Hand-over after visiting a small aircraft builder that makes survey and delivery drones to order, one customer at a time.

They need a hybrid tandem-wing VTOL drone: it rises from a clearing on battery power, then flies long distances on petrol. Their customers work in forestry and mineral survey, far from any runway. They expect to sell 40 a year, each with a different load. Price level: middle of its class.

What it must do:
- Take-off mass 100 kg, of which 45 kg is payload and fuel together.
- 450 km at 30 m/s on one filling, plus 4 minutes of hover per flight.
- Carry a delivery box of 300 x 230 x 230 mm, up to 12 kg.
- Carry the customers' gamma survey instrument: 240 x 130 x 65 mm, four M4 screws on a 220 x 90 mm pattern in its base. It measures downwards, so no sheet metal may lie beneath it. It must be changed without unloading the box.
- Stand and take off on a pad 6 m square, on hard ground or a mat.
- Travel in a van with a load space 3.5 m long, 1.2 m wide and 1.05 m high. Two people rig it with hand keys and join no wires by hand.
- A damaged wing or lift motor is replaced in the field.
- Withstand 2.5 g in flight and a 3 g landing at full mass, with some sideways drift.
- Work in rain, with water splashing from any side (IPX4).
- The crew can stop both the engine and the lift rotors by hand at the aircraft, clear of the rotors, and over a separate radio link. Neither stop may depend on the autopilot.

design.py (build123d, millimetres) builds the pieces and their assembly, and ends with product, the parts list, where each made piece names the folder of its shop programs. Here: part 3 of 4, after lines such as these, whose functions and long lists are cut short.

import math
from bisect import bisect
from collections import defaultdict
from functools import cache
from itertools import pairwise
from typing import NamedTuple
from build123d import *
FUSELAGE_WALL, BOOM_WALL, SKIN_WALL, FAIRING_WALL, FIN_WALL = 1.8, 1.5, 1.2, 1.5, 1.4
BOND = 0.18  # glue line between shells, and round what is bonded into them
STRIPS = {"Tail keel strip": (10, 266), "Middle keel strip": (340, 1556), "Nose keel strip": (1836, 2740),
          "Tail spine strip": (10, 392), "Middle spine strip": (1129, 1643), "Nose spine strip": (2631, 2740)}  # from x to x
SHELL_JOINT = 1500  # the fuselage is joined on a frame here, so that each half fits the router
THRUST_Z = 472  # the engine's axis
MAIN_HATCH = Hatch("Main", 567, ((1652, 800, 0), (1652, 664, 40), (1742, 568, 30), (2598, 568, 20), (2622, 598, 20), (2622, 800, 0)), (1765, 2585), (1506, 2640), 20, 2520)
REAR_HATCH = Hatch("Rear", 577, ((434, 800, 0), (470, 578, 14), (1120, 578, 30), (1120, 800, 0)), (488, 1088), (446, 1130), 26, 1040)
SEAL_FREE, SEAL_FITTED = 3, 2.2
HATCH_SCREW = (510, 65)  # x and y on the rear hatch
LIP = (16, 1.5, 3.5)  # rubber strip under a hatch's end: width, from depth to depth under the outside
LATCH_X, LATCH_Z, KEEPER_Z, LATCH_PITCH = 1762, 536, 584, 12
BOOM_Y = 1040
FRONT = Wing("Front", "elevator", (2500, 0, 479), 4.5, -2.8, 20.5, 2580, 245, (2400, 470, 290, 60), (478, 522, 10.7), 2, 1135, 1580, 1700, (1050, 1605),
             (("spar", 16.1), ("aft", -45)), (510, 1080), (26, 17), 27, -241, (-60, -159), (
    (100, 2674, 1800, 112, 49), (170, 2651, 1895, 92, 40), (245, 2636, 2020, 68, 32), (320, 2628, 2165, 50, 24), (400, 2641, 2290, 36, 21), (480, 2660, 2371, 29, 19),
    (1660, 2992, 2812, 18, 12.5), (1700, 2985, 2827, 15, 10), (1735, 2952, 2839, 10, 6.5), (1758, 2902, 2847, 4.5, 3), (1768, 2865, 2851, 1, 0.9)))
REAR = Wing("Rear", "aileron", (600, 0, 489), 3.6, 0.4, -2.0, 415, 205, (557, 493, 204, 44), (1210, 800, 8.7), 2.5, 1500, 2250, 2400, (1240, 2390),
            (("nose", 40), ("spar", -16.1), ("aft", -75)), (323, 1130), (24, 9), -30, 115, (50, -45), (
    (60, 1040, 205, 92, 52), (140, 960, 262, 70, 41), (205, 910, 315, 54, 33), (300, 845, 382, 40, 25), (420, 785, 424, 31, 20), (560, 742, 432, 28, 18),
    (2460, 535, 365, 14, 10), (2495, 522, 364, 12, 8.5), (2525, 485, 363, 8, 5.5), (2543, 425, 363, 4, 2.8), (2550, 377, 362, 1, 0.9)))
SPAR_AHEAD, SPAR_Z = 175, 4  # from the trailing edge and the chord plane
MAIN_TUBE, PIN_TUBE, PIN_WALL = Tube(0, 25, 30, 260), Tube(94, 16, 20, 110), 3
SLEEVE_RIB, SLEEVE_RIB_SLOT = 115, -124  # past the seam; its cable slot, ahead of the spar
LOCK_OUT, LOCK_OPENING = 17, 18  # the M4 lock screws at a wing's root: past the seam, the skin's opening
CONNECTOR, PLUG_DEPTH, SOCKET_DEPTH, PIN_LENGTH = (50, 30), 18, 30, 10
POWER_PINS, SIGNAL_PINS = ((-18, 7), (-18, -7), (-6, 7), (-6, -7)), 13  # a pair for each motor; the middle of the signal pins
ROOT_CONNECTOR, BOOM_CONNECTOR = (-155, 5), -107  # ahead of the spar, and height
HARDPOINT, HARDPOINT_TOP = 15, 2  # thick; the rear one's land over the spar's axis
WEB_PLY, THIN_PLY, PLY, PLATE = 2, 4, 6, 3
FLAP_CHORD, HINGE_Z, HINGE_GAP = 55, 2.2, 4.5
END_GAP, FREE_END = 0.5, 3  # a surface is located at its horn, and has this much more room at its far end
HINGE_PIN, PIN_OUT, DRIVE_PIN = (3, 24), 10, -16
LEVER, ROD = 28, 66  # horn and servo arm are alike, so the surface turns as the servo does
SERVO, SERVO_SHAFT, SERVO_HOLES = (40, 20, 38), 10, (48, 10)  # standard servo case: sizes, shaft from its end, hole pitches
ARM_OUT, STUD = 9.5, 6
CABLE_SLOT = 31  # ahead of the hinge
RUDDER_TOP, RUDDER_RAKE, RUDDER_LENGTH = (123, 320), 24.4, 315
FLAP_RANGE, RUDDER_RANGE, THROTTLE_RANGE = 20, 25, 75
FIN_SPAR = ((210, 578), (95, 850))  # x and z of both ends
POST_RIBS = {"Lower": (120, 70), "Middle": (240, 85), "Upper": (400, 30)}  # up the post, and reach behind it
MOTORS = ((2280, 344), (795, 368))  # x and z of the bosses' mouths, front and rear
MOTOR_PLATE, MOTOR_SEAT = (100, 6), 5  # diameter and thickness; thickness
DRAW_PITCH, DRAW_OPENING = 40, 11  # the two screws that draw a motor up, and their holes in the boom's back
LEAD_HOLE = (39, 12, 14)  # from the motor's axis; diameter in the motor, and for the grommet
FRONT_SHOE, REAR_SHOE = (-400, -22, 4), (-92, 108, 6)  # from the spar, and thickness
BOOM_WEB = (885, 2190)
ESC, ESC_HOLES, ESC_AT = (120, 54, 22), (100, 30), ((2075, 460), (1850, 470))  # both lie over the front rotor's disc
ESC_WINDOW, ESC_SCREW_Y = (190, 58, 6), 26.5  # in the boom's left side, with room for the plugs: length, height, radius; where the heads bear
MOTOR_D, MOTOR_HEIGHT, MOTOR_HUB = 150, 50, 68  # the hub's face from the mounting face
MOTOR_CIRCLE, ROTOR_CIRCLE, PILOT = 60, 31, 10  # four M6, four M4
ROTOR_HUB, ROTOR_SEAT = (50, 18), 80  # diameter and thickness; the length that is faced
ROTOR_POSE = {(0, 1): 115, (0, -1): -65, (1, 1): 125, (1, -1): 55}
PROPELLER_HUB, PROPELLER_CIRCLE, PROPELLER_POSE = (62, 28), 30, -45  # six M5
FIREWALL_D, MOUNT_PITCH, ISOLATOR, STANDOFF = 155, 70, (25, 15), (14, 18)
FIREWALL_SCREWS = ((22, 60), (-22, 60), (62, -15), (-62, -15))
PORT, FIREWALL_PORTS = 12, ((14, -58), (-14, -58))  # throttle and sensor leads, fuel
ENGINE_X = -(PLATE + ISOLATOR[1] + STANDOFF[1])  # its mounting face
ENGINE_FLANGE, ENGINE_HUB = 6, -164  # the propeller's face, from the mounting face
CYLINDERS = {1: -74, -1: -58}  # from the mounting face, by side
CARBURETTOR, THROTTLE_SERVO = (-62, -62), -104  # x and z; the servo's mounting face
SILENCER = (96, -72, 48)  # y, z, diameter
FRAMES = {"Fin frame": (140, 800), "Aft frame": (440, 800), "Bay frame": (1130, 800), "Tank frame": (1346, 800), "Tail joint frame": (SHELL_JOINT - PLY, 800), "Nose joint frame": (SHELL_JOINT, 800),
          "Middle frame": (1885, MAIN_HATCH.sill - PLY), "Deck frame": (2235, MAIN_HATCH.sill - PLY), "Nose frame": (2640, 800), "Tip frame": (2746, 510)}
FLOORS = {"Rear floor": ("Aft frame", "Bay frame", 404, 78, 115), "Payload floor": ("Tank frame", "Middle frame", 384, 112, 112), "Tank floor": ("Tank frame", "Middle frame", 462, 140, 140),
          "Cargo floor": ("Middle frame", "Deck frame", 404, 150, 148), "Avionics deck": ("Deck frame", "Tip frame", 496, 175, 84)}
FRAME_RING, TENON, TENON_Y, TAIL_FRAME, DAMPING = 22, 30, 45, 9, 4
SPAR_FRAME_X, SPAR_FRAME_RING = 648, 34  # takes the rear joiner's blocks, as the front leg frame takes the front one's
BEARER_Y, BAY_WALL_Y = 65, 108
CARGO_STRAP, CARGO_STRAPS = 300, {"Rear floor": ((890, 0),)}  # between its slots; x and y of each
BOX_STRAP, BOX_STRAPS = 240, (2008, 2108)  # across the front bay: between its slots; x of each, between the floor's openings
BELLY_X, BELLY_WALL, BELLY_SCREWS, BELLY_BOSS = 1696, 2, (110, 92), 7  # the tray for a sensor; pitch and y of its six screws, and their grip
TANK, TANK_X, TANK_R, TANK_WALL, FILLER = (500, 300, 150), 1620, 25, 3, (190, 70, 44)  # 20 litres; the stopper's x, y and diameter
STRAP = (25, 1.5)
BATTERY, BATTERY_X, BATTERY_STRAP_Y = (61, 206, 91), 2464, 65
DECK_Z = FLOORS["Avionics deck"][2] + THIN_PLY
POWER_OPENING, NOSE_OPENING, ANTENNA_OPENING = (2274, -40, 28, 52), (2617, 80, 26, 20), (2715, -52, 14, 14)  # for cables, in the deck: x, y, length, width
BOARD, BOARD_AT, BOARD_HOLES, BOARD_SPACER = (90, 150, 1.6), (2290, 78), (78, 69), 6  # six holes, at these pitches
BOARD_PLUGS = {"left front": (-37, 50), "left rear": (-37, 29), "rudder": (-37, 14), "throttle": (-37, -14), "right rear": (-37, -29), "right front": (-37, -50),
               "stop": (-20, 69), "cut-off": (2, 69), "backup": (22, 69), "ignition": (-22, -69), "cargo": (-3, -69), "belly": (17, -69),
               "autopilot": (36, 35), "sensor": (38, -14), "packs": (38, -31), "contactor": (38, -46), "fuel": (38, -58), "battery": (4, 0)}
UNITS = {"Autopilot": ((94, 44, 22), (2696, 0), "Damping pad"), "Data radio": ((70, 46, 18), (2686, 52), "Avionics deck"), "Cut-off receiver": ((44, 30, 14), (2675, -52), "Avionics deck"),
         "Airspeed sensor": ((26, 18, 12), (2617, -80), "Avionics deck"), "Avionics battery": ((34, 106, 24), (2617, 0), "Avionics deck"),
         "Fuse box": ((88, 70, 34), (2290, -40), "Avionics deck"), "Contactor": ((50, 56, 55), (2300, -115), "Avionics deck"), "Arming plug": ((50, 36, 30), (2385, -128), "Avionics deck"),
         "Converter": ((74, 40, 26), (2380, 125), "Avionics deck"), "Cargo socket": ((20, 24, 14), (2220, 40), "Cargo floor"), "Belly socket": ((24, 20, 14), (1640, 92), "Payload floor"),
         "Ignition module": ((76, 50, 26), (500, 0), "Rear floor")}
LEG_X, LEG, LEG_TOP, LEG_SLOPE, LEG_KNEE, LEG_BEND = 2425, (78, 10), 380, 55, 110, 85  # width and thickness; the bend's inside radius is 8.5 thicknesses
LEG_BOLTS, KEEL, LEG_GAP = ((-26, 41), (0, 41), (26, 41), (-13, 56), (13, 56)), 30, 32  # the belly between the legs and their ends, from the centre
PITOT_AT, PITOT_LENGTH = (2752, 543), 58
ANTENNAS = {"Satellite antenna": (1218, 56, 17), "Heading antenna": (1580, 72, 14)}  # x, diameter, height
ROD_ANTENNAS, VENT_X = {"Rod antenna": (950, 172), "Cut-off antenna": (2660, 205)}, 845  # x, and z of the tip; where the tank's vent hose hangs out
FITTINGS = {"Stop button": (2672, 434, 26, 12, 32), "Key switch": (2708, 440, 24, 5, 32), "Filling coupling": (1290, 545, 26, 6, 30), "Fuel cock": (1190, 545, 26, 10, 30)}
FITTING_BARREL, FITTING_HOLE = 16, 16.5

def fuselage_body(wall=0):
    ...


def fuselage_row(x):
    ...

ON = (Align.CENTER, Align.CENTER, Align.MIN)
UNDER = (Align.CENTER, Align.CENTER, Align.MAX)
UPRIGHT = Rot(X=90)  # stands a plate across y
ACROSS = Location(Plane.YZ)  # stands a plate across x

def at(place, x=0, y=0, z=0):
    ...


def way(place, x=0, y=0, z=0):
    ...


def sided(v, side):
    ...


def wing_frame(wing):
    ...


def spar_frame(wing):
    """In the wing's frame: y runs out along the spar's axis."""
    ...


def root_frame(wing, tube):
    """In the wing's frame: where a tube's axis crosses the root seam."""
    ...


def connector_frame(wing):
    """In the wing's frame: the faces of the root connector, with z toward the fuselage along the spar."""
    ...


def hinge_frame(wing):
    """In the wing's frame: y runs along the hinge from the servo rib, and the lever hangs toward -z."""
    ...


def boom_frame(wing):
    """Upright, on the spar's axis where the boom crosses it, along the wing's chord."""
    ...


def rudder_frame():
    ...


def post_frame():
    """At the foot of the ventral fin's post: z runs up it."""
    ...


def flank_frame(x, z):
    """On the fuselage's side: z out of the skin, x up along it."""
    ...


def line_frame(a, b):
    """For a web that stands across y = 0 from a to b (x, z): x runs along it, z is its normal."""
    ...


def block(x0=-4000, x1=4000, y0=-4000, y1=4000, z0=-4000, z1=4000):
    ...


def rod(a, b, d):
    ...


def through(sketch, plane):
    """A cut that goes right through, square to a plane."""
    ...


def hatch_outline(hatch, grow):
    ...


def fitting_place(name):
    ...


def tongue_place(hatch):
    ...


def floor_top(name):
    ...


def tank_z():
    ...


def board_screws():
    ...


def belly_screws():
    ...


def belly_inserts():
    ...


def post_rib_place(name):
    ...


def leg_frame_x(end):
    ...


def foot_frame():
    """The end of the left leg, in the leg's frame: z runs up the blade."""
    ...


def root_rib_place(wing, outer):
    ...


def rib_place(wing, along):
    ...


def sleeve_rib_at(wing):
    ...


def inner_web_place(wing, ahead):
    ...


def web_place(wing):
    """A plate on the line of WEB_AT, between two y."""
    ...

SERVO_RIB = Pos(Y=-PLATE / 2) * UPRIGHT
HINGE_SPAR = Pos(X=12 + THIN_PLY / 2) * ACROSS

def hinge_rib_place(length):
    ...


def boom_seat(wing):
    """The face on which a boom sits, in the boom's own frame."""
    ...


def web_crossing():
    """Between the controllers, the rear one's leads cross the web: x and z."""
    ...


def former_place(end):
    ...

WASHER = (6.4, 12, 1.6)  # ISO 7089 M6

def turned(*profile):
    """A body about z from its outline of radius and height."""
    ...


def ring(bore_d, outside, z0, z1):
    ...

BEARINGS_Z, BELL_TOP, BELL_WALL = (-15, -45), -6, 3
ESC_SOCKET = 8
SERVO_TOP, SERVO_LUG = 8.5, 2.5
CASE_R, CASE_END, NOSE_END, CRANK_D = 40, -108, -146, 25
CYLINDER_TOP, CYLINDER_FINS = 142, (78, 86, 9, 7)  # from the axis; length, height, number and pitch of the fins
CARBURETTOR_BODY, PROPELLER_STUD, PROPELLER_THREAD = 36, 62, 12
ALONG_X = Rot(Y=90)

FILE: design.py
def make_crankshaft():
    hub = PROPELLER_HUB[0] / 2 - 3
    body = turned((0, CASE_END + 3.9), (19, CASE_END + 3.9), (19, CASE_END - 2.95), (CRANK_D / 2, CASE_END - 2.95), (CRANK_D / 2, NOSE_END - 0.1), (20, NOSE_END - 0.1), (hub, NOSE_END - 4),
                  (hub, ENGINE_HUB), (PILOT / 2, ENGINE_HUB), (PILOT / 2, ENGINE_HUB - PROPELLER_STUD + 1), (PILOT / 2 - 1, ENGINE_HUB - PROPELLER_STUD), (0, ENGINE_HUB - PROPELLER_STUD))
    with BuildPart() as crankshaft:
        add(body)
        with Locations((0, 0, ENGINE_HUB)):
            with PolarLocations(PROPELLER_CIRCLE / 2, 6, 45):
                Cylinder(2.5, PROPELLER_THREAD, align=ON, mode=Mode.SUBTRACT)
    return crankshaft.part


def make_cylinder():
    """Along z from the crankshaft's axis; x is the engine's."""
    length, height, count, pitch = CYLINDER_FINS
    with BuildPart() as cylinder:
        with Locations((0, 0, CASE_R + 4)):
            Cylinder(28, 80, align=ON)
        for k in range(count):
            with BuildSketch(Plane.XY.offset(CASE_R + 14 + k * pitch)):
                RectangleRounded(length - 4 * max(2 - k, 0), height - 4 * max(2 - k, 0), 22)
            extrude(amount=2.2)
        with BuildSketch(Plane.XY.offset(CYLINDER_TOP)):
            RectangleRounded(length - 4, height - 6, 22)
        extrude(amount=-25)
        fillet(cylinder.edges().group_by(Axis.Z)[-1], 13)
        with Locations((0, 0, CYLINDER_TOP)):
            with GridLocations(0, 8, 1, 8):
                Box(length, 5, 19, align=UNDER, mode=Mode.SUBTRACT)
            Cylinder(12, 20, align=UNDER)
    return cylinder.part


PLUG_CAP = (26, 17, 30)  # height, the elbow's height and length


def make_plug_cap():
    with BuildPart() as cap:
        Cylinder(9, PLUG_CAP[0], align=ON)
        fillet(cap.edges().sort_by(Axis.Z)[-1], 3)
        add(rod((0, 0, PLUG_CAP[1]), (PLUG_CAP[2], 0, PLUG_CAP[1]), 11))
    return cap.part


SILENCER_ENDS, OUTLET, EXHAUST = (-32, 90), (70, 34), (26, 116)  # from the cylinder; its x and depth; diameter and length


def make_silencer():
    top = -SILENCER[1] - CYLINDER_FINS[1] / 2
    with BuildPart() as silencer:
        add(rod((SILENCER_ENDS[0], 0, 0), (SILENCER_ENDS[1], 0, 0), SILENCER[2]))
        fillet(silencer.edges().filter_by(GeomType.CIRCLE), 5)
        add(rod((OUTLET[0], 0, 0), (OUTLET[0], 0, -OUTLET[1]), EXHAUST[0] - 4))
        Box(34, 26, top, align=ON)
    return silencer.part


def make_exhaust_pipe():
    return ring(EXHAUST[0] - 4, EXHAUST[0], -EXHAUST[1], 0)


def make_throttle_valve():
    """Along z, idling: the disc lies across the bore."""
    with BuildPart() as valve:
        with Locations((0, 0, CARBURETTOR_BODY / 2)):
            Cylinder(3, CARBURETTOR_BODY + 8, align=UNDER)
        add(rod((-0.5, 0, 0), (0.5, 0, 0), 21.7))
    return valve.part


# ---------------------------------------------------------------- Bought: connectors, batteries and boxed units
def connector_pins(grow, power):
    """Four power pins, and a signal nose that is keyed by its shape, in the sketch being drawn."""
    if power:
        with Locations(*POWER_PINS):
            Circle(4 + grow)
    with Locations((SIGNAL_PINS, 0)):
        Polygon((-8 - grow, -9 - grow), (8 + grow, -6 - grow), (8 + grow, 6 + grow), (-8 - grow, 9 + grow), align=None)


def make_plug(power):
    with BuildPart() as plug:
        Box(*CONNECTOR, PLUG_DEPTH, align=UNDER)
        with BuildSketch():
            connector_pins(0, power)
        extrude(amount=PIN_LENGTH)
        chamfer(plug.edges().group_by(Axis.Z)[-1], 1)
    return plug.part


def make_socket(power):
    with BuildPart() as socket:
        Box(*CONNECTOR, SOCKET_DEPTH, align=ON)
        with BuildSketch():
            connector_pins(0.3, power)
        extrude(amount=PIN_LENGTH + 1, mode=Mode.SUBTRACT)
    return socket.part


BATTERY_SOCKET, BATTERY_SOCKET_Y = (24, 16, 15), 18  # shrouded, one for each pole


def make_battery():
    with BuildPart() as battery:
        Box(*BATTERY, align=ON)
        fillet(battery.edges().filter_by(Axis.Y), 4)
        with Locations((0, 0, BATTERY[2])):
            with GridLocations(0, 2 * BATTERY_SOCKET_Y, 1, 2):
                Box(*BATTERY_SOCKET, align=ON)
    return battery.part


def make_strap(length, height, radius):
    """Round a load and the floor under it, with its cam buckle on top. In an empty bay it is drawn down onto the floor."""
    with BuildPart() as strap:
        with BuildSketch(Plane.XZ):
            for grow, mode in ((STRAP[1], Mode.ADD), (0, Mode.SUBTRACT)):
                with BuildSketch(mode=mode) as loop:
                    with Locations((0, (height - THIN_PLY) / 2)):
                        Rectangle(length + 2 * grow, height + THIN_PLY + 2 * grow)
                    if radius:
                        fillet(loop.vertices().group_by(Axis.Y)[-1], radius + grow)
        extrude(amount=STRAP[0] / 2, both=True)
        with Locations((length / 2 - 65, 0, height + STRAP[1] / 2)):
            Box(40, STRAP[0] + 6, 10, align=ON)
    return strap.part


def make_unit(name):
    size = UNITS[name][0]
    with BuildPart() as unit:
        with BuildSketch():
            RectangleRounded(*size[:2], 3)
        extrude(amount=size[2])
        chamfer(unit.edges().group_by(Axis.Z)[-1], 1)
    return unit.part


FILLER_CAP, NIPPLE = 14, (12, 10)  # height; pitch and height of the nipples for feed, filling and vent


def make_filler_cap():
    r = FILLER[2] / 2
    body = turned((0, -12), (r - 1, -12), (r + 1.2, -TANK_WALL - 2), (r + 0.3, -TANK_WALL - 0.3), (r + 0.3, 0), (r + 6, 0), (r + 6, FILLER_CAP - 2), (r + 4, FILLER_CAP), (0, FILLER_CAP))
    with BuildPart() as cap:
        add(body)
        with Locations((0, 0, FILLER_CAP)):
            with GridLocations(0, NIPPLE[0], 1, 3):
                Cylinder(2.5, NIPPLE[1], align=ON)
                Hole(1.5)
    return cap.part


# ---------------------------------------------------------------- Bought: fittings on the skin
LATCH_W, LATCH_PLATE, KEEPER_LIP = 24, 1.5, (6, 9, 8)  # the lip: from x to x, height


def make_keeper():
    with BuildPart() as keeper:
        with BuildSketch(Plane.XZ):
            Polygon((-7, 0), (KEEPER_LIP[1], 0), (KEEPER_LIP[1], KEEPER_LIP[2]), (KEEPER_LIP[0], KEEPER_LIP[2]), (KEEPER_LIP[0], LATCH_PLATE), (-7, LATCH_PLATE), align=None)
        extrude(amount=LATCH_W / 2 - 1, both=True)
        with GridLocations(0, LATCH_PITCH, 1, 2):
            Hole(1.7)
    return keeper.part


def make_latch():
    """Shut: the lever lies past centre, and the loop pulls on the keeper's lip."""
    keeper = flank_frame(LATCH_X, LATCH_Z).inverse() * flank_frame(LATCH_X, KEEPER_Z)
    half = LATCH_W / 2 + 2.5
    bar = [at(keeper, KEEPER_LIP[1] + 1.5, y, 5) for y in (-half - 1.5, half + 1.5)]
    loop = [rod(*bar, 3)] + [rod((4, y, 6), at(keeper, KEEPER_LIP[1] + 1.5, y, 5), 2.6) for y in (-half, half)] + [rod((6, -half - 1, 5.8), (6, half + 1, 5.8), 3)]
    with BuildPart() as latch:
        with BuildSketch(Plane.XZ):
            Polygon((-14, 0), (24, 0), (24, 8), (20, 10), (-14, 10), (-21, 8.5), (-27, 12), (-28, 10.7), (-21, 6.5), (-14, 6.5), align=None)
        extrude(amount=LATCH_W / 2, both=True)
        with Locations((-0.5, 0, LATCH_PLATE)):
            Box(9, LATCH_W - 3, 10, align=ON, mode=Mode.SUBTRACT)
        with GridLocations(0, LATCH_PITCH, 1, 2):
            Hole(1.7)
        add(loop)
    return latch.part


def on_skin(body, place):
    """A fitting is bedded on the fuselage in sealant, which is drawn as its foot"""
    skin = place.inverse() * fuselage_body(-0.1)
    with BuildPart() as fitting:
        add(body)
        add(skin, mode=Mode.SUBTRACT)
    return fitting.part


def make_fitting(name):
    diameter, high, depth = FITTINGS[name][2:]
    r = diameter / 2
    head = on_skin(turned((0, -4), (r, -4), (r, 2), (r - 3, 2.5), (r - 3, high - 1), (r - 4, high), (0, high)), fitting_place(name))
    with BuildPart() as fitting:
        add(head)
        add(rod((0, 0, 1), (0, 0, -depth), FITTING_BARREL))
    return fitting.part


def make_lip(hatch, end):
    """Stuck under the shell at a hatch's end; the hatch lies on its free half, so that rain runs off to the sides."""
    band = hatch_outline(hatch, LIP[0] / 2) - hatch_outline(hatch, -LIP[0] / 2)
    middle = sum(hatch.rail) / 2
    reach = through(band, Plane.XZ)[0] & block(z0=hatch.sill + 12, z1=780, **({"x0": middle} if end > 0 else {"x1": middle}))
    with BuildPart() as lip:
        add(reach)
        add(fuselage_body(LIP[1]), mode=Mode.INTERSECT)
        add(fuselage_body(LIP[2]), mode=Mode.SUBTRACT)
    return lip.part


def antenna_place(name):
    return Pos(ANTENNAS[name][0], 0, fuselage_row(ANTENNAS[name][0])[2])


def make_antenna(name):
    _, diameter, high = ANTENNAS[name]
    with BuildPart() as puck:
        with Locations((0, 0, high)):
            Cylinder(diameter / 2, high + 10, align=UNDER)
        fillet(puck.edges().sort_by(Axis.Z)[-1], high - 5)
    return on_skin(puck.part, antenna_place(name))


def rod_antenna_place(name):
    x = ROD_ANTENNAS[name][0]
    return Pos(x, 0, fuselage_row(x)[1])


def make_rod_antenna(name):
    tip = ROD_ANTENNAS[name][1] - rod_antenna_place(name).position.Z
    return on_skin(turned((0, 4), (12, 4), (12, -3), (6.5, -8), (6.5, -70), (3.5, tip + 2), (2, tip), (0, tip)), rod_antenna_place(name))


def pitot_place():
    return Pos(PITOT_AT[0], 0, PITOT_AT[1]) * ALONG_X


def make_pitot():
    return on_skin(turned((0, -14), (11, -14), (9, 8), (3, 20), (3, PITOT_LENGTH - 3), (1, PITOT_LENGTH), (1, 30), (0, 30)), pitot_place())


# ---------------------------------------------------------------- Where every copy goes, what holds it, and in which order
SIDES = {1: "left", -1: "right"}
UP, DOWN, FORWARD, AFT, LEFT, RIGHT = (0, 0, 1), (0, 0, -1), (1, 0, 0), (-1, 0, 0), (0, 1, 0), (0, -1, 0)
FLIP = Rot(X=180)
SERVO_RATING = {"rated": 3, "peak": 6, "speed": 350}
places, bodies, joins, order = defaultdict(list), defaultdict(list, frame=[]), [], []
joints, loops, drives = [], [], []


def numbers(v, side=1):
    return [round(n, 4) for n in sided(v, side)]


def put(name, place, side=1, plate=False, body=None):
    """Adds a copy. On the right side it is turned over: about its x and z, or, if it is a plate, about its x and y."""
    if side < 0:
        place = Location(Plane(sided(place.position, -1), x_dir=sided(way(place, x=1), -1), z_dir=sided(way(place, z=-1 if plate else 1), -1)))
    places[name].append(place)
    copy = f"{name}-{len(places[name])}"
    if body:
        bodies[body].append(copy)
    return copy


def copies(name, piece):
    return [place * piece for place in places[name]]


def join(how, copy, *others):
    joins.extend([copy, other, how] for other in others)


def step(what, come=None, travel=60, side=1, **words):
    what = [what] if isinstance(what, str) else list(what)
    return {"put": what, **({"from": numbers(come, side), "travel": travel} if come else {}), **words}


def group(name, steps):
    order.append({"group": name, "steps": steps})
    return "@" + name


def screw_in(name, spots, side=1, travel=30, body=None):
    """Screws that go in side by side, and their step. All that go into metal have a thread-locking patch."""
    return step([put(name, spot, side, body=body) for spot in spots], way(spots[0], z=1), travel, side)


def hinge(name, on, centre, axis, side=1, **words):
    joints.append({"name": name, "type": "hinge", "on": on, "moves": name, "at": numbers(centre, side), "axis": numbers(Vector(axis) * side, side), **words})


def grid(x_pitch, y_pitch):
    return [Pos(i * x_pitch / 2, j * y_pitch / 2) for i in (-1, 1) for j in (-1, 1)]


def circle(diameter, count):
    return [Rot(Z=45 + k * 360 / count) * Pos(X=diameter / 2) for k in range(count)]


def servo_screws(servo, side=1):
    return screw_in("Cap screw M3x6", [servo * Pos(SERVO[0] / 2 - SERVO_SHAFT, 0, -SERVO_LUG) * hole * FLIP for hole in grid(*SERVO_HOLES)], side)


def fit_surface(name, kind, place, length, side, swing, shape):
    """A control surface between its ribs, with its servo. Returns the servo, the pieces that are bonded in, the steps that build it, and those that link it afterwards."""
    arm, link, outward = f"{name} servo", f"{name} rod", way(place, y=1)
    servo = place * Pos(ROD, -PLATE) * Rot(X=-90)
    rib = put(f"{kind} servo rib", place * SERVO_RIB, side, True)
    case, output, crank = put("Servo", servo, side), put("Servo spline", servo, side, body=arm), put("Servo arm", servo * Rot(Z=90), side, body=arm)
    surface = put(shape, place, side, True, name)
    horn = put("Horn", place * Pos(Y=END_GAP + PLATE / 2) * UPRIGHT, side, True, name)
    pins = [put("Hinge pin", place * Pos(x, y) * Rot(X=-90), side, body=name) for x, y in ((0, END_GAP + PLATE - PIN_OUT), (DRIVE_PIN, END_GAP), (0, length + END_GAP + PLATE + 1 - HINGE_PIN[1]))]
    end_rib, spar = put(f"{kind} hinge rib", place * hinge_rib_place(length), side, True), put(f"{kind} hinge spar", place * HINGE_SPAR, side, True)
    retainer = put("Retaining washer", place * Pos(Y=-PLATE - 0.1) * UPRIGHT, side, body=name)
    join("press", retainer, pins[0])
    join("press", crank, output)  # a spline and its centre screw
    join("glue", surface, horn, *pins)
    join("glue", spar, rib, end_rib)
    moving = group(name, [step(surface), step(pins[:2], -outward, 30, side), step(pins[2], outward, 30, side), step(horn, -outward, 20, side)])
    steps = [step(rib), step([case, output], way(servo, z=-1), 60, side), servo_screws(servo, side), step(crank, outward, 20, side),
             step(moving, outward, 20, side), step(retainer, -outward, 10, side), step(spar, outward, 20, side), step(end_rib, outward, 20, side)]
    if kind == "Elevator":  # the booms' supply passes both ribs
        for holder, plate in ((rib, SERVO_RIB), (end_rib, hinge_rib_place(length))):
            grommet = put("Slot grommet", place * plate * Pos(CABLE_SLOT, 0, PLATE / 2), side)
            join("press", grommet, holder)
            steps.append(step(grommet, -outward, 10, side))
    lever = place * Pos(Z=-LEVER)
    linking = [step(put("Pushrod", lever * Pos(Y=ARM_OUT - STUD / 2) * UPRIGHT, side, True, link), way(place, z=-1), 30, side),
               screw_in("Link screw", [lever * Pos(Y=ARM_OUT) * Rot(X=-90)], side, 15, name), screw_in("Link screw", [lever * Pos(ROD, ARM_OUT - STUD) * UPRIGHT], side, 15, arm)]
    travel = [-swing, swing]
    hinge(arm, "frame", servo.position, outward, side, range=travel)
    hinge(link, arm, at(lever, ROD, ARM_OUT - STUD / 2), outward, side, range=travel)
    hinge(name, "frame", place.position, outward, side, range=travel)
    loops.append({"between": [link, name], "at": numbers(at(lever, y=ARM_OUT - STUD / 2), side), "axis": numbers(outward, side)})
    drives.append({"joint": arm, "by": [case, output], **SERVO_RATING})
    return case, [rib, end_rib, spar], steps, linking


def fit_hatch_frame(hatch, side):
    coaming = put(f"{hatch.name} coaming", Pos(Z=hatch.sill - PLY / 2), side, True)
    seal = put(f"{hatch.name} seal", Pos(Z=hatch.sill + SEAL_FREE / 2), side, True)
    join("glue", seal, coaming)
    steps = [step(coaming), step(seal, UP, 10)]
    if hatch is REAR_HATCH:
        nut = put("Tee nut", Pos(*HATCH_SCREW, hatch.sill - PLY), side)
        join("press", nut, coaming)  # tee nuts hold by their prongs
        steps.append(step(nut, DOWN, 15))
    return coaming, group(f"{SIDES[side]} {hatch.name.lower()} coaming", steps)


def backing(z, side):
    return put("Backing plate", flank_frame(LATCH_X, z) * Pos(Z=-FUSELAGE_WALL - BOND - PLATE / 2), side)


def fit_fairing(wing, side, shell):
    """A root fairing is closed round its rib, and goes onto the fuselage along the spar. Returns the rib, and that step."""
    name, root, outward = f"{SIDES[side]} {wing.name.lower()}", wing_frame(wing), way(wing_frame(wing) * spar_frame(wing), y=1)
    rib, socket = put(f"{wing.name} fairing rib", root * root_rib_place(wing, False), side, True), put("Socket" if wing is FRONT else "Signal socket", root * connector_frame(wing), side)
    lower, upper = (put(f"{name} {half} fairing".capitalize(), root, side) for half in ("lower", "upper"))
    join("glue", rib, socket, lower, upper)
    join("glue", shell, lower, upper)
    join("glue", lower, upper)
    steps = [step(rib), step(socket, -outward, 50, side), step(lower, way(root, z=-1), 60, side), step(upper, way(root, z=1), 100, side)]
    return rib, step(group(f"{name} fairing", steps), outward, 340, side)


def fit_post():
    """The ventral fin's post with its ribs and the skid. Returns what is bonded to the skins, and their group."""
    post, skid = put("Fin post", post_frame()), put("Tail skid", Pos())
    ribs = [put(f"{name} ventral rib", post_rib_place(name)) for name in POST_RIBS]
    join("glue", post, skid, *ribs, "Keel block-1", "Post socket-1")
    down = way(post_frame(), z=-1)
    return [*ribs, skid], group("fin post", [step(post), *(step(rib, down, 420) for rib in ribs[::-1]), step(skid, down, 30)])

def fit_fins(tail):
    for name, come, travel in (("Fin", UP, 60), ("Ventral", way(post_frame(), z=-1), 270)):
        skins, finishing = [put(f"{hand.title()} {name.lower()} skin", Pos()) for hand in SIDES.values()], []
        if name == "Fin":
            inner = [put("Fin spar", line_frame(*FIN_SPAR)[0])]
            steps = [step(inner, RIGHT, 40)]
        else:
            inner, post = fit_post()
            servo, bonded, rudder, linking = fit_surface("rudder", "Rudder", rudder_frame(), RUDDER_LENGTH, -1, RUDDER_RANGE, "Rudder")
            inner, steps = inner + bonded, [step(post, RIGHT, 80), step(group("rudder bay", rudder), RIGHT, 80)]
            cover = put("Rudder cover", Pos())
            join("glue", cover, servo)  # foam tape that peels off, and tape over the seam
            finishing = [step(cover, LEFT, 40), *linking]
        join("glue", *skins)
        for skin, shell in zip(skins, tail.values()):
            join("glue", skin, shell, *inner)
        order.append(step(group(name.lower(), [step(skins[0]), *steps, step(skins[1], RIGHT, 60), *finishing]), come, travel))


def frame_place(name):
    return Pos(X=FRAMES[name][0] + PLY / 2) * ACROSS


def unit_place(name):
    _, spot, under = UNITS[name]
    return Pos(*spot, floor_top(under) if under in FLOORS else DECK_Z + DAMPING)


def put_unit(name):
    """On hook-and-loop tape"""
    copy = put(name, unit_place(name))
    join("glue", copy, UNITS[name][2] + "-1")
    return copy


def fit_cages():
    """Frames and floors, tenoned together aside. Returns the frames, the bearers, and the two groups."""
    frames = {name: put(name, frame_place(name)) for name in FRAMES}
    floors = {name: put(name, Pos(Z=floor[2] + THIN_PLY / 2)) for name, floor in FLOORS.items()}
    for name, floor in FLOORS.items():
        join("glue", floors[name], *(frames[f] for f in FRAMES if FRAMES[floor[0]][0] <= FRAMES[f][0] <= FRAMES[floor[1]][0]))
    bearers = {(floor, side): put(name, Pos(Y=BEARER_Y) * UPRIGHT, side, True) for floor, name in (("Rear floor", "Bearer"), ("Cargo floor", "Cargo bearer")) for side in SIDES}
    for (floor, _), bearer in bearers.items():
        join("glue", floors[floor], bearer)
    plate = put("Leg plate", Pos(LEG_X, 0, LEG_TOP))
    for name, end in (("Front leg frame", 1), ("Rear leg frame", -1)):
        frames[name] = put(name, Pos(X=leg_frame_x(end)) * ACROSS)
        join("glue", plate, frames[name])
    legs = group("leg cage", [step(plate), step(frames["Front leg frame"], FORWARD, 20), step(frames["Rear leg frame"], AFT, 20)])
    join("glue", floors["Avionics deck"], frames["Front leg frame"])
    join("glue", frames["Tail joint frame"], frames["Nose joint frame"])
    middle = [step(frames["Tail joint frame"]), step(frames["Nose joint frame"], FORWARD, 20), step([floors["Payload floor"], floors["Tank floor"]], FORWARD, 260), step(frames["Tank frame"], AFT, 20)]
    walls, nuts = [put("Bay wall", Pos(Y=BAY_WALL_Y) * UPRIGHT, side, True) for side in SIDES], [put("Tee nut", spot * Pos(Z=THIN_PLY) * FLIP) for spot in belly_screws()]
    join("press", floors["Payload floor"], *nuts)
    middle += [step(nuts, UP, 15), step(put_unit("Belly socket"), UP, 20)]
    for side, wall in zip(SIDES, walls):
        join("glue", wall, floors["Payload floor"], floors["Tank floor"])
        middle.append(step(wall, LEFT, 60, side))
    nuts = [put("Small tee nut", spot * Pos(Z=FLOORS["Avionics deck"][2])) for spot in board_screws()]
    join("press", floors["Avionics deck"], *nuts)
    middle += [step(frames["Middle frame"], FORWARD, 20), step(floors["Cargo floor"], FORWARD, 20), step([bearers["Cargo floor", side] for side in SIDES], DOWN, 20),
               step(frames["Deck frame"], FORWARD, 20), step(floors["Avionics deck"], FORWARD, 20), step(nuts, DOWN, 15), step(legs, DOWN, 80),
               step(frames["Nose frame"], FORWARD, 130), step(frames["Tip frame"], FORWARD, 20)]
    frames["Spar frame"] = put("Spar frame", Pos(X=SPAR_FRAME_X + PLY / 2) * ACROSS)
    join("glue", floors["Rear floor"], frames["Spar frame"])
    rear = [step(floors["Rear floor"]), step([bearers["Rear floor", side] for side in SIDES], DOWN, 20), step(frames["Aft frame"], AFT, 20), step(frames["Bay frame"], FORWARD, 20), step(frames["Spar frame"], UP, 20)]
    return frames, bearers, [group("middle cage", middle), group("rear cage", rear)]


def fit_firewall():
    centre = Pos(Z=THRUST_Z) * ACROSS
    frame, wall = put("Tail frame", centre), put("Firewall", centre * Pos(Z=-PLATE))
    mounts = [centre * spot for spot in grid(MOUNT_PITCH, MOUNT_PITCH)]
    grommets = [put("Firewall grommet", centre * Pos(*port, -PLATE) * FLIP) for port in FIREWALL_PORTS]
    join("press", wall, *grommets)
    steps = [step(frame), step(wall, AFT, 20), step(grommets, AFT, 20), screw_in("Tapping screw", [centre * Pos(*spot, -PLATE) * FLIP for spot in FIREWALL_SCREWS]),
             screw_in("Isolator", [mount * Pos(Z=-PLATE) * FLIP for mount in mounts], travel=40),
             step([put("Washer M6", mount * Pos(Z=TAIL_FRAME)) for mount in mounts], FORWARD, 20),
             step([put("Lock nut M6", mount * Pos(Z=TAIL_FRAME + WASHER[2])) for mount in mounts], FORWARD, 20)]
    return frame, group("firewall", steps)


def fit_fuselage():
    """Everything is bonded into the left shells, and the right shells close them. The frames' edges are dressed to the shells as they come from the tool."""
    nose, tail = ({side: put(f"{SIDES[side].title()} {part} shell", Pos()) for side in SIDES} for part in ("nose", "tail"))
    frames, bearers, cages = fit_cages()
    tail_frame, firewall = fit_firewall()
    coamings = {(hatch, side): fit_hatch_frame(hatch, side) for hatch in (MAIN_HATCH, REAR_HATCH) for side in SIDES}
    fairings = {(wing, side): fit_fairing(wing, side, shells[side]) for wing, shells in ((FRONT, nose), (REAR, tail)) for side in SIDES}
    plates, strips = {side: backing(LATCH_Z, side) for side in SIDES}, {name: put(name, Pos()) for name in STRIPS}
    blocks = {(wing, side): put(f"{SIDES[side]} {wing.name} joiner block".capitalize(), Pos()) for wing in (FRONT, REAR) for side in SIDES}
    holders = [put("Keel block", Pos()), put("Post socket", Pos())]
    join("glue", holders[1], frames["Aft frame"])
    in_tail = [name for name in frames if name == "Spar frame" or name in FRAMES and FRAMES[name][0] < SHELL_JOINT]
    for side in SIDES:
        join("glue", blocks[FRONT, side], nose[side], frames["Front leg frame"])
        join("glue", blocks[REAR, side], tail[side], frames["Spar frame"])
        join("glue", nose[side], tail[side], coamings[MAIN_HATCH, side][0], plates[side], bearers["Cargo floor", side], *(frames[name] for name in frames if name not in in_tail),
             *(strips[name] for name, (_, end) in STRIPS.items() if end > SHELL_JOINT))
        join("glue", tail[side], coamings[REAR_HATCH, side][0], tail_frame, bearers["Rear floor", side], *holders, *(frames[name] for name in in_tail),
             *(strips[name] for name, (start, _) in STRIPS.items() if start < SHELL_JOINT))
    join("glue", nose[1], nose[-1])
    join("glue", tail[1], tail[-1])
    closing = group("right nose", [step(nose[-1]), step(plates[-1], LEFT, 30)])
    order.extend([step(tail[1]), step(nose[1], FORWARD, 30), step([*strips.values(), *holders], RIGHT, 100), step(plates[1], RIGHT, 300),
                  step([coamings[MAIN_HATCH, 1][1]], RIGHT, 300), step([coamings[REAR_HATCH, 1][1]], RIGHT, 300)])
    for wing in (FRONT, REAR):
        order.extend([fairings[wing, 1][1], step(blocks[wing, 1], RIGHT, 260)])
    order.extend(step(what, RIGHT, 420) for what in (*cages, frames["Fin frame"], firewall))
    for wing in (FRONT, REAR):
        for tube, kind in ((MAIN_TUBE, "main"), (PIN_TUBE, "incidence")):
            joiner = put(f"{wing.name} {kind} joiner", Pos())
            join("glue", joiner, fairings[wing, 1][0], fairings[wing, -1][0], *(blocks[wing, side] for side in SIDES if tube is MAIN_TUBE))
            inward = way(wing_frame(wing) * spar_frame(wing), y=-1)
            order.append(step(joiner, inward, 760) if tube is MAIN_TUBE else step(joiner, path=[numbers(inward * (tube.reach + 15)), [0, -600, 0]]))
    order.extend(step(blocks[wing, -1], way(wing_frame(wing) * spar_frame(wing), y=1), 400, -1) for wing in (FRONT, REAR))
    order.extend(step(coamings[hatch, -1][1], RIGHT, 100) for hatch in (MAIN_HATCH, REAR_HATCH))
    order.extend([step(tail[-1], RIGHT, 520), step(closing, path=[[0, -200, 0], [120, -320, -14]]), fairings[FRONT, -1][1], fairings[REAR, -1][1]])
    fit_fins(tail)
    for turn in (0, 180):
        place = Pos(LEG_X, 0, LEG_TOP) * Rot(Z=turn)
        leg, pad = put("Leg", place), put("Foot pad", place * foot_frame())
        join("glue", pad, leg)
        order.extend([step(leg, DOWN), step(pad, way(place * foot_frame(), z=-1), 15), screw_in("Button screw M6x20", [place * Pos(*spot, -LEG[1]) * FLIP for spot in LEG_BOLTS])])
    fittings = [(name, antenna_place(name), UP, tail if ANTENNAS[name][0] < SHELL_JOINT else nose) for name in ANTENNAS]
    rods = [(name, rod_antenna_place(name), DOWN, tail if ROD_ANTENNAS[name][0] < SHELL_JOINT else nose) for name in ROD_ANTENNAS]
    for name, place, come, shells in fittings + rods + [("Pitot tube", pitot_place(), (1, 0, 1), nose)]:
        copy = put(name, place)
        join("glue", copy, *shells.values())
        order.append(step(copy, come, 30))
    for name, (x, *_) in FITTINGS.items():
        copy = put(name, fitting_place(name))
        join("glue", copy, (tail if x < SHELL_JOINT else nose)[1])
        order.append(step(copy, way(fitting_place(name), z=1), 50))


def battery_place(k):
    """The packs stand side by side, turned about in turn, so that short links put them in series."""
    return Pos(BATTERY_X + (k - 1.5) * BATTERY[0], 0, DECK_Z)


def stopper_place():
    return Pos(TANK_X + FILLER[0], FILLER[1], tank_z() + TANK[2] / 2)


BOARD_PLACE = Pos(*BOARD_AT, DECK_Z + BOARD_SPACER)


def fit_tank():
    tank, cap, strap = put("Tank", Pos(TANK_X, 0, tank_z())), put("Filler cap", stopper_place()), put("Tank strap", Pos(TANK_X, 0, floor_top("Tank floor")))
    join("press", cap, tank)
    join("tie", strap, tank, "Tank floor-1")
    order.extend([step(group("tank", [step(tank), step(cap, UP, 30)]), path=[[0, 0, 1], [345, 0, 0], [0, 0, 320]]), step(strap, in_place="threaded")])


def fit_equipment():
    """What lies in the nose is slid in over the deck before the packs stand there."""
    pad = put("Damping pad", unit_place("Autopilot") * Pos(Z=-DAMPING))
    join("glue", pad, "Avionics deck-1")
    into_nose = [[0, 0, 3], [-190, 0, 0], [0, 0, 250]]
    order.append(step(pad, path=into_nose))
    for names in (["Autopilot", "Data radio", "Cut-off receiver"], ["Airspeed sensor", "Avionics battery"]):
        order.append(step(map(put_unit, names), path=into_nose))
    order.extend([step(map(put_unit, ("Fuse box", "Contactor", "Arming plug", "Converter", "Cargo socket")), UP, 350), step(put_unit("Ignition module"), path=[[0, 0, 30], [260, 0, 0], [0, 0, 300]])])
    spots = [spot * Pos(Z=DECK_Z) for spot in board_screws()]
    order.extend([step([put("Board spacer", spot) for spot in spots], UP, 250), step(put("Servo board", BOARD_PLACE), UP, 250),
                  screw_in("Cap screw M3x12", [spot * Pos(Z=BOARD_SPACER + BOARD[2]) for spot in spots])])
    packs = [put("Lift battery", battery_place(k)) for k in range(4)]
    straps = [put("Battery strap", battery_place(1.5) * Pos(Y=side * BATTERY_STRAP_Y)) for side in SIDES]
    for strap in straps:
        join("tie", strap, "Avionics deck-1", packs[0], packs[-1])
    for pack in packs[1:-1]:  # both straps hold these down too
        join("rests", pack, "Avionics deck-1")
    for floor, spots in CARGO_STRAPS.items():
        for spot in spots:
            straps.append(put("Cargo strap", Pos(*spot, floor_top(floor))))
            join("tie", straps[-1], f"{floor}-1")
    for x in BOX_STRAPS:
        straps.append(put("Box strap", Pos(x, 0, floor_top("Cargo floor")) * Rot(Z=90)))
        join("tie", straps[-1], "Cargo floor-1")
    order.extend([*(step(pack, UP, 250) for pack in packs), step(straps, in_place="threaded")])


ENGINE = Pos(ENGINE_X, 0, THRUST_Z)
CRANK = ENGINE * ALONG_X * Rot(Z=PROPELLER_POSE)


def cylinder_place(side):
    return ENGINE * Pos(X=CYLINDERS[side]) * Rot(X=-90 * side)


def throttle_servo_place():
    return ENGINE * Location(Plane((THROTTLE_SERVO, 0, CARBURETTOR[1]), x_dir=DOWN, z_dir=FORWARD))


def fit_engine():
    mounts = [ENGINE * ALONG_X * spot for spot in grid(MOUNT_PITCH, MOUNT_PITCH)]
    carburettor = ENGINE * Pos(CARBURETTOR[0], 0, CARBURETTOR[1]) * ALONG_X
    case, shaft, valve = put("Crankcase", ENGINE), put("Crankshaft", CRANK, body="pusher"), put("Throttle valve", carburettor, body="throttle")
    parts = [case, shaft, valve]
    for side in SIDES:
        silencer = ENGINE * Pos(CYLINDERS[side], side * SILENCER[0], SILENCER[1])
        parts += [put("Cylinder", cylinder_place(side)), put("Plug cap", cylinder_place(side) * Pos(Z=CYLINDER_TOP)), put("Silencer", silencer),
                  put("Exhaust pipe", silencer * Pos(OUTLET[0], 0, -SILENCER[2] / 2 - 1))]
    servo = throttle_servo_place()
    drive, coupling = [put("Servo", servo), put("Servo spline", servo, body="throttle")], put("Servo coupling", servo, body="throttle")
    join("press", coupling, drive[1], valve)  # a spline at one end and a set screw at the other
    hub, bush = CRANK * Pos(Z=ENGINE_HUB - PROPELLER_HUB[1]), put("Split bush", Pos(-PLATE, 0, THRUST_Z) * Rot(Y=-90))
    join("press", bush, "Firewall-1")
    order.extend([step(bush, AFT, 30), step([put("Standoff", mount) for mount in mounts], AFT, 30), step(parts, AFT, 60), screw_in("Cap screw M6x16", [mount * Pos(Z=-ENGINE_FLANGE) * FLIP for mount in mounts], travel=20),
                  step(coupling, path=[[-28, 0, 0], [0, 0, -80]]), step(drive, path=[[-20, 0, 0], [0, 0, -80]]), servo_screws(servo),
                  step(put("Propeller", hub * Pos(Z=PROPELLER_HUB[1] / 2), body="pusher"), AFT, 80), step(put("Propeller washer", hub * Pos(Z=-PLATE), body="pusher"), AFT, 50),
                  screw_in("Cap screw M5x40", [hub * spot * Pos(Z=-PLATE) * FLIP for spot in circle(PROPELLER_CIRCLE, 6)], travel=50, body="pusher"),
                  step(put("Spinner", hub * Pos(Z=-PLATE) * FLIP, body="pusher"), AFT, 50)])
    hinge("pusher", "frame", hub.position, AFT)
    hinge("throttle", "frame", carburettor.position, FORWARD, range=[0, THROTTLE_RANGE])
    drives.extend([{"joint": "pusher", "by": [case, shaft], "rated": 18, "peak": 20, "speed": 7500 * 6}, {"joint": "throttle", "by": drive, **SERVO_RATING}])


def fit_wing(wing, side):
    """A panel is built up on its spar and closed by its skins. Returns the steps that slide it onto its joiners and lock it."""
    hand, kind, root = SIDES[side], wing.name.lower(), wing_frame(wing)
    outward, up, seat = way(root * spar_frame(wing), y=1), way(root, z=1), boom_frame(wing)
    servo, bonded, steps, linking = fit_surface(f"{hand} {wing.surface}", wing.surface.title(), root * hinge_frame(wing), wing.flap[1], side, FLAP_RANGE, wing.surface.title())
    spar, sleeve = (put(f"{wing.name} {name}", root * root_frame(wing, tube), side, True) for name, tube in (("spar tube", MAIN_TUBE), ("sleeve", PIN_TUBE)))
    root_rib, sleeve_rib = put(f"{wing.name} root rib", root * root_rib_place(wing, True), side, True), put(f"{wing.name} sleeve rib", root * rib_place(wing, sleeve_rib_at(wing)), side, True)
    tip_rib, web = put(f"{wing.name} tip rib", root * rib_place(wing, wing.tip_rib), side, True), put(f"{wing.name} web", root * web_place(wing)[0], side, True)
    webs = {name: put(f"{wing.name} {name} web", root * inner_web_place(wing, ahead), side, True) for name, ahead in wing.inner_webs}
    plug, bead = put("Plug" if wing is FRONT else "Signal plug", root * connector_frame(wing), side), put(f"{hand.title()} {kind} edge bead", root, side)
    hardpoint, saddle = (put(f"{hand.title()} {kind} {name}", seat, side) for name in ("hardpoint", "saddle"))
    lower, upper = (put(f"{hand.title()} {kind} {name} skin", root, side) for name in ("lower", "upper"))
    flat_spar, cover = put(f"{wing.name} spar blade", root * spar_frame(wing) * ACROSS, side, True), put(f"{hand.title()} {wing.surface} cover", root, side)
    filler = put("Blade plug", root * spar_frame(wing) * Pos(Y=wing.spar_end) * UPRIGHT, side)
    locks = [root * root_frame(wing, tube) * Pos(0, LOCK_OUT, tube.sleeve / 2) for tube in (MAIN_TUBE, PIN_TUBE)]
    collar = put("Lock collar", root * root_frame(wing, MAIN_TUBE) * Pos(Y=LOCK_OUT) * UPRIGHT, side, True)
    join("glue", spar, root_rib, sleeve_rib, bonded[0], hardpoint, filler, collar, webs["spar"])
    join("glue", filler, flat_spar)
    join("glue", cover, servo)  # foam tape that peels off, and tape over the seam
    join("glue", sleeve, root_rib, sleeve_rib)
    join("glue", plug, root_rib)
    join("glue", upper, lower)
    join("glue", saddle, upper if wing is FRONT else lower)
    for skin in (lower, upper):
        join("glue", skin, root_rib, sleeve_rib, tip_rib, web, flat_spar, bead, *bonded, *webs.values())
    steps += [step(spar, -outward, 1300, side), step(hardpoint, outward if wing is FRONT else -outward, 900, side), step(sleeve_rib, -outward, 600, side), step(sleeve, -outward, 180, side),
              step(collar, -outward, 40, side), step(root_rib, -outward, 40, side), step(plug, -outward, 40, side), step(filler, outward, 170, side), step(flat_spar, outward, 170, side)]
    if wing is FRONT:
        socket = put("Socket", seat * Pos(BOOM_CONNECTOR, 0, wing.boom_face) * FLIP, side)
        join("glue", socket, hardpoint)
        steps.append(step(socket, way(seat, z=1), 50, side))
    steps += [step(lower, -up, 100, side), step([web, tip_rib, *webs.values()], up, 80, side), step(bead, in_place="poured"), step(upper, up, 100, side),
              step(saddle, way(seat, z=1) if wing is FRONT else way(seat, 1, 0, -0.15), 220, side), step(cover, -up, 40, side), *linking]
    seated = locks[0] * Pos(Z=12 - (MAIN_TUBE.sleeve - MAIN_TUBE.joiner) / 2)
    return [step(group(f"{hand} {kind} wing", steps), outward, 300, side), screw_in("Cap screw M4x12", [seated], side, 90), screw_in("Cap screw M4x20", locks[1:], side, 90)]


def rotor_name(end, side):
    return f"{('front', 'rear')[end]} {SIDES[side]} rotor"


def motor_place(end, side):
    """Its leads leave toward the middle of the boom."""
    return Pos(MOTORS[end][0], side * BOOM_Y, MOTORS[end][1]) * Rot(Z=0 if end else 180)


def fit_lift_unit(end, side):
    name, place, turn = rotor_name(end, side), motor_place(end, side), side * (1 if end else -1)
    spun = Pos(place.position) * Rot(Z=ROTOR_POSE[end, side] - 90)
    base, bell = put("Motor base", place), put("Motor bell", spun, body=name)
    motor = [base, put("Motor stator", place), put("Motor winding", place), *(put("Motor bearing", place * Pos(Z=z)) for z in BEARINGS_Z), bell, put("Motor magnets", spun, body=name)]
    unit = group(name, [step(motor), step(put("Motor plate", place), UP, 20), screw_in("Cap screw M6x16", [place * spot * Pos(Z=MOTOR_PLATE[1]) for spot in circle(MOTOR_CIRCLE, 4)])])
    hub = spun * Pos(Z=-MOTOR_HUB - ROTOR_HUB[1])
    hinge(name, "frame", hub.position, DOWN if turn > 0 else UP)
    drives.append({"joint": name, "by": [base, bell], "rated": 14, "peak": 20, "speed": 4800 * 6})
    return [step(unit, DOWN, 40), screw_in("Cap screw M5x10", [place * Pos(k * DRAW_PITCH / 2, 0, MOTOR_PLATE[1] + MOTOR_SEAT) for k in (-1, 1)], travel=180),
            step(put("Clockwise rotor" if turn > 0 else "Anticlockwise rotor", hub * Pos(Z=ROTOR_HUB[1] / 2), body=name), DOWN, 30), step(put("Rotor washer", hub * Pos(Z=-PLATE), body=name), DOWN, 20),
            screw_in("Cap screw M4x30", [hub * spot * Pos(Z=-PLATE) * FLIP for spot in circle(ROTOR_CIRCLE, 4)], body=name)]


def controller_place(end, side):
    return Pos(ESC_AT[end][0], side * BOOM_Y + THIN_PLY / 2, ESC_AT[end][1]) * Rot(X=-90)


def controller_screws(side):
    return [controller_place(end, side) * spot for end in (0, 1) for spot in grid(*ESC_HOLES)]


def fit_controllers(side):
    """After the motors, whose leads are drawn up to the windows and plugged in there."""
    return [step([put("Speed controller", controller_place(end, side)) for end in (0, 1)], LEFT, 50),
            step([put(f"{end} controller cover", Pos(Y=side * BOOM_Y)) for end in ("Front", "Rear")], LEFT, 30),
            screw_in("Cap screw M3x30", [hole * Pos(Z=ESC_SCREW_Y - THIN_PLY / 2) for hole in controller_screws(side)], travel=40)]


def fit_boom(side):
    """Both booms are alike. One is slid in between the wings from outboard, and its nose is rocked down onto the socket."""
    place = Pos(Y=side * BOOM_Y)
    shells = [put(f"{hand.title()} boom shell", place) for hand in SIDES.values()]
    web, formers = put("Boom web", place * UPRIGHT), [put(name, place * former_place(end)) for end, name in enumerate(("Rear boom former", "Front boom former"))]
    seats = [put("Motor seat", motor_place(end, side) * Pos(Z=MOTOR_PLATE[1])) for end in (0, 1)]
    front, rear = place * boom_seat(FRONT), place * boom_seat(REAR)
    shoes, plug = [put("Front boom shoe", front), put("Rear boom shoe", rear)], put("Plug", front * Pos(X=BOOM_CONNECTOR) * FLIP)
    grommets = [put("Motor grommet", motor_place(end, side) * Pos(LEAD_HOLE[0], 0, MOTOR_PLATE[1] + MOTOR_SEAT)) for end in (0, 1)]
    for grommet, seat in zip(grommets, seats):
        join("press", grommet, seat)
    join("glue", *shells)
    join("glue", web, *formers)
    join("glue", plug, shoes[0])
    near, far = REAR.boom_screws
    strips, caged = [put(f"{name} boom strip", place) for name in ("Upper", "Lower")], put("Caged nut", rear * Pos(near, 0, -REAR_SHOE[2]))
    join("glue", web, *strips)
    join("glue", caged, shoes[1])
    for shell in shells:
        join("glue", shell, *strips, *formers, *seats, *shoes)
    nuts = [put("Small tee nut", hole * Pos(Z=-THIN_PLY)) for hole in controller_screws(side)]
    join("press", web, *nuts)
    inner = group(f"{SIDES[side]} boom web", [step(web), step(nuts, RIGHT, 15), step(strips[0], UP, 20), step(strips[1], DOWN, 20)])
    fitted = [group(f"{SIDES[side]} front shoe", [step(shoes[0]), step(plug, way(front, z=1), 30)]), group(f"{SIDES[side]} rear shoe", [step(shoes[1]), step(caged, way(rear, z=-1), 15)])]
    boom = group(f"{SIDES[side]} boom", [step(shells[0]), step(inner, RIGHT, 60), step([*formers, *seats], RIGHT, 140), step(grommets, UP, 14),
                                        *(step(shoe, RIGHT, 70) for shoe in fitted), step(shells[1], RIGHT, 80)])
    rock = {"at": numbers(at(rear, REAR.boom_step + 8, 0, -90)), "axis": list(RIGHT), "angle": 0.33}
    return [step(boom, turn=rock, path=[[0, side * 120, 0], [80, 0, 0], [0, side * 1500, 0]]), screw_in("Cap screw M6x16", [front * Pos(x, 0, FRONT_SHOE[2]) for x in FRONT.boom_screws], travel=60),
            screw_in("Cap screw M6x45", [rear * Pos(near, 0, HARDPOINT_TOP - REAR.boom_face)], travel=70), screw_in("Cap screw M6x16", [rear * Pos(far, 0, -REAR_SHOE[2]) * FLIP], travel=60)]


def fit_hatch(hatch, shells):
    """Returns the step that swings a hatch down about its front edge."""
    steps, rails = [step(shells[0]), *(step(shell, RIGHT, 20) for shell in shells[1:])], []
    for side in SIDES:
        shell = shells[0 if side > 0 else -1]
        rail, tongue = put(f"{hatch.name} hatch rail", Pos(Z=hatch.sill + SEAL_FITTED + THIN_PLY / 2), side, True), put("Hatch tongue", tongue_place(hatch) * UPRIGHT, side, True)
        join("glue", rail, shell, tongue)
        if hatch is MAIN_HATCH:
            plate = backing(KEEPER_Z, side)
            join("glue", plate, shell)
            steps.append(step(plate, way(flank_frame(LATCH_X, KEEPER_Z), z=-1), 20, side))
        rails += [step(rail, DOWN, 30), step(tongue, DOWN, 30)]
    front = hatch.corners[-1][0]
    return step(group(f"{hatch.name.lower()} hatch", steps + rails), UP, 200, turn={"at": [front, 0, round(fuselage_row(front)[2], 1)], "axis": list(LEFT), "angle": 12})


def fit_hatches():
    tray, inserts = put("Payload tray", Pos()), [put("Insert M4", spot) for spot in belly_inserts()]
    join("press", tray, *inserts)  # knurled and melted in
    order.extend([step(group("payload tray", [step(tray), step(inserts, UP, 20)]), DOWN, 60), screw_in("Cap screw M4x12", [spot * Pos(Z=-BELLY_BOSS) * FLIP for spot in belly_screws()])])
    for name, part in (("Main front lip", "nose"), ("Main rear lip", "nose"), ("Rear front lip", "tail")):
        lip = put(name, Pos())
        join("glue", lip, f"Left {part} shell-1", f"Right {part} shell-1")
        order.append(step(lip, DOWN, 5))
    halves = [put(f"{hand.title()} rear hatch", Pos()) for hand in SIDES.values()]
    join("glue", *halves)
    order.extend([fit_hatch(REAR_HATCH, halves), fit_hatch(MAIN_HATCH, [put("Main hatch", Pos())])])
    order.append(screw_in("Cap screw M4x12", [Pos(HATCH_SCREW[0], side * HATCH_SCREW[1], REAR_HATCH.sill + SEAL_FITTED + THIN_PLY) for side in SIDES]))
    latch, keeper = (flank_frame(LATCH_X, z) for z in (LATCH_Z, KEEPER_Z))
    for side in SIDES:
        order.append(step([put("Latch", latch, side), put("Keeper", keeper, side)], way(keeper, z=1), 30, side))
        order.extend(screw_in("Button screw M3x8", [spot * Pos(0, k * LATCH_PITCH / 2, LATCH_PLATE) for k in (-1, 1)], side, 25) for spot in (latch, keeper))


def fit_all():
    fit_fuselage()
    fit_tank()
    fit_equipment()
    fit_engine()
    for side in SIDES:
        order.extend(fit_wing(FRONT, side) + fit_wing(REAR, side) + fit_boom(side) + fit_lift_unit(0, side) + fit_lift_unit(1, side) + fit_controllers(side))
    fit_hatches()


# ---------------------------------------------------------------- Cables and hoses
MAIN, POWER, PHASE, HOSE = 10, 7, 5, 6  # diameters: 35, 16 and 8 mm2
HEAVY, LEAD, WIRE = 4.5, 3, 2  # a lead holds supply, return and signals in one jacket; a heavy one has 1 mm2 cores, or is a 4 mm2 wire
RED, BLACK, BLUE, CLEAR = "#b81c14 rubber", "black rubber", "#2440b0 rubber", "#d8d2a8 rubber"
# Leads run side by side in two looms along the left side: past the packs, and from the front bay to the rear one
LANE, NOSE_LOOM, TAIL_LOOM = 5, ((2590, 116, 546), (2345, 116, 546)), ((2150, 138, 431), (1330, 138, 431), (1115, 124, 434), (760, 100, 441), (680, 76, 445))


def cable(d, finish, *points, side=1):
    """Straight runs from point to point, joined by bends of three and a half diameters."""
    points = [sided(p, side) for p in points]
    ways = [(b - a).normalized() for a, b in zip(points, points[1:])]
    through = [(points[0], ways[0])]
    for corner, before, after in zip(points[1:], ways, ways[1:]):
        reach = max(3.5 * d * math.tan(math.radians(before.get_angle(after)) / 2), 2)
        through += [(corner - before * reach, before), (corner + after * reach, after)]
    return {"d": d, "finish": finish, "through": [["frame", numbers(p), numbers(along)] for p, along in through + [(points[-1], ways[-1])]]}


def arch(a, b, z):
    """Up from one terminal, across at a height, and down onto another."""
    a, b = Vector(a), Vector(b)
    return a, (a.X, a.Y, z), (b.X, b.Y, z), b


def lid(name, x=0, y=0):
    """A point on top of a boxed unit."""
    return at(unit_place(name), x, y, UNITS[name][0][2])


def end_face(name, end, y=0):
    """A point on a boxed unit's front (1) or rear (-1)."""
    length, _, height = UNITS[name][0]
    return at(unit_place(name), end * length / 2, y, height / 2)


def barrel(name, beyond=0):
    return at(fitting_place(name), z=-FITTINGS[name][4] - beyond)


def header(name, y=0):
    x, across = BOARD_PLUGS[name]
    return at(BOARD_PLACE, x, across + y, BOARD[2])


def rise(start, z):
    return start, Vector(start.X, start.Y, z)


def loom(stations, k):
    """The way of the k-th lead in a loom that is three leads wide."""
    return [Vector(p) + (0, LANE * (k % 3 - 1), LANE * (k // 3 - 1)) for p in stations]


def to_board(k, plug, y=0):
    """Along the nose loom, and down onto the board."""
    first, last = loom(NOSE_LOOM, k)
    end = header(plug, y)
    return [Vector(first.X + 34, first.Y - 32, first.Z), first, last + (14, 0, 0), *rise(end, last.Z)[::-1]]


def from_board(k, start, stations=len(TAIL_LOOM)):
    """Over the deck frame, down the front bay's corner, and along so many stations of the tail loom."""
    lane = loom(TAIL_LOOM[:stations], k)
    x, top = 2205 - 7 * (k // 3), 534 + LANE * (k // 3)
    return [*rise(start, top), (x, lane[0].Y, top), (x, lane[0].Y, lane[0].Z), *lane]


def lift_cables():
    def socket(k, end, x=0, y=0):
        return at(battery_place(k), x * BATTERY_SOCKET[0] / 2, end * BATTERY_SOCKET_Y + y * BATTERY_SOCKET[1] / 2, BATTERY[2] + BATTERY_SOCKET[2] / 2)

    level, box, contactor = socket(0, 1).Z, unit_place("Fuse box"), unit_place("Contactor")
    cables = [cable(MAIN, RED, socket(k, end, 1), socket(k + 1, end, -1)) for k, end in enumerate((1, -1, 1))]
    cables += [cable(MAIN, BLACK, socket(0, -1, -1), *rise(lid("Fuse box", 20, 22), level)[::-1]),
               cable(MAIN, RED, socket(3, -1, 0, -1), (socket(3, -1).X, -96, level), (2470, -96, level), *rise(lid("Arming plug", 12), level)[::-1]),
               cable(MAIN, RED, end_face("Arming plug", -1), at(contactor, UNITS["Contactor"][0][0] / 2, UNITS["Arming plug"][1][1] - contactor.position.Y, UNITS["Arming plug"][0][2] / 2)),
               cable(MAIN, RED, at(contactor, 0, UNITS["Contactor"][0][1] / 2, 16), at(box, contactor.position.X - box.position.X, -UNITS["Fuse box"][0][1] / 2, 16)),
               cable(HEAVY, RED, *rise(lid("Fuse box", 36, 0), 566), (2326, 128, 566), *rise(lid("Converter", -14, 13), 566)[::-1])]
    root = wing_frame(FRONT) * connector_frame(FRONT)
    for side in SIDES:
        for x, z in POWER_PINS:  # down through the deck, and across under it
            corner = sided(at(root, x, z, SOCKET_DEPTH + 55), side)
            y = POWER_OPENING[1] + side * (12 + z)
            cables.append(cable(POWER, RED if z > 0 else BLACK, (corner.X, y, DECK_Z), (corner.X, y, corner.Z), corner, sided(at(root, x, z, SOCKET_DEPTH), side)))
    drop, end = (at(root, SIGNAL_PINS, 0, SOCKET_DEPTH + reach) for reach in (40, 0))
    across = drop + (7, 0, 26)
    return cables + [cable(HEAVY, BLUE, *arch(header("left front"), drop, 545), end),
                     cable(HEAVY, BLUE, *arch(header("right front"), across, 551), (across.X, -100, across.Z), sided(drop, -1), sided(end, -1))]


def wing_cables(side):
    cables, level = [], HINGE_Z - SPAR_Z
    for wing in (FRONT, REAR):
        spar, plug = wing_frame(wing) * spar_frame(wing), wing_frame(wing) * connector_frame(wing)
        rib, servo, slot = sleeve_rib_at(wing), wing.flap[0] + SERVO_TOP - PLATE - SERVO[2], FLAP_CHORD - SPAR_AHEAD + CABLE_SLOT

        def root(pin, lane, z):
            return [at(plug, *pin, -PLUG_DEPTH), at(plug, *pin, -PLUG_DEPTH - 20), *(at(spar, SLEEVE_RIB_SLOT + lane, rib + y, level + z) for y in (-25, 14))]

        inboard = [at(spar, slot, y, level) for y in (rib + 150, servo - 35)] if wing is REAR else []
        middle = FLAP_CHORD - SPAR_AHEAD + ROD + SERVO_SHAFT
        cables.append(cable(HEAVY, BLUE, *root((SIGNAL_PINS, 4), 8.5, 2.3 if wing is FRONT else 0), *inboard, at(spar, middle, servo - 14, level), at(spar, middle, servo, level), side=side))
        if wing is FRONT:
            ways = [(POWER, RED if z > 0 else BLACK, (x, z), -5 if x < -12 else 2, z / 2, 8 * k - 18) for k, (x, z) in enumerate(POWER_PINS)] + [(LEAD, BLUE, (SIGNAL_PINS, -4), 8.5, -2.3, 14)]
            for d, finish, pin, lane, z, entry in ways:
                end = boom_frame(wing) * Pos(BOOM_CONNECTOR + entry, -CONNECTOR[1] / 2, wing.boom_face - SOCKET_DEPTH + 5)
                cables.append(cable(d, finish, *root(pin, lane, z), *(at(spar, slot + lane, y, level + z) for y in (wing.flap[0] - 16, sum(wing.flap[:2]) + 14)), at(end, y=-12), end.position, side=side))
    return cables


def boom_cables(side):
    """Each controller has its own pair and signal lead: the front one's run left of the web, the rear one's right of it."""
    cables, centre = [], side * BOOM_Y
    plug, lane = Pos(Y=centre) * boom_seat(FRONT) * Pos(X=BOOM_CONNECTOR - CONNECTOR[0] / 2), THIN_PLY / 2 + ESC[2] / 2
    for end, hand in enumerate((1, -1)):
        x, z = ESC_AT[end]
        front, rear = (x + k * (ESC[0] / 2 + ESC_SOCKET) for k in (1, -1))
        for d, finish, pin, up in ((POWER, BLACK, (9.5, 8), -5), (POWER, RED, (9.5, 15), 3), (LEAD, BLUE, (14.5, 11.5), 10)):
            level = ESC_AT[1][1] + up
            crossing = [(web_crossing()[0] + k * 19, centre - k * lane, level) for k in (1, -1)] if end else []
            cables.append(cable(d, finish, *(at(plug, back, hand * pin[0], pin[1]) for back in (0, -120)), (2380, centre + hand * lane, level), *crossing, (front, centre + lane, level)))
        for k, finish in enumerate((RED, BLACK, BLUE)):
            hole, level = motor_place(end, side) * Pos(X=LEAD_HOLE[0]) * Rot(Z=120 * k) * Pos(3.1, 0, BELL_TOP), z - 22 + 6 * k
            start, past = (rear, BOOM_WEB[0] - 9) if end else (front, BOOM_WEB[1] + 9)
            cables.append(cable(PHASE, finish, (start, centre + lane, level), (past, centre + lane, level), *rise(hole.position, level)[::-1]))
    return cables
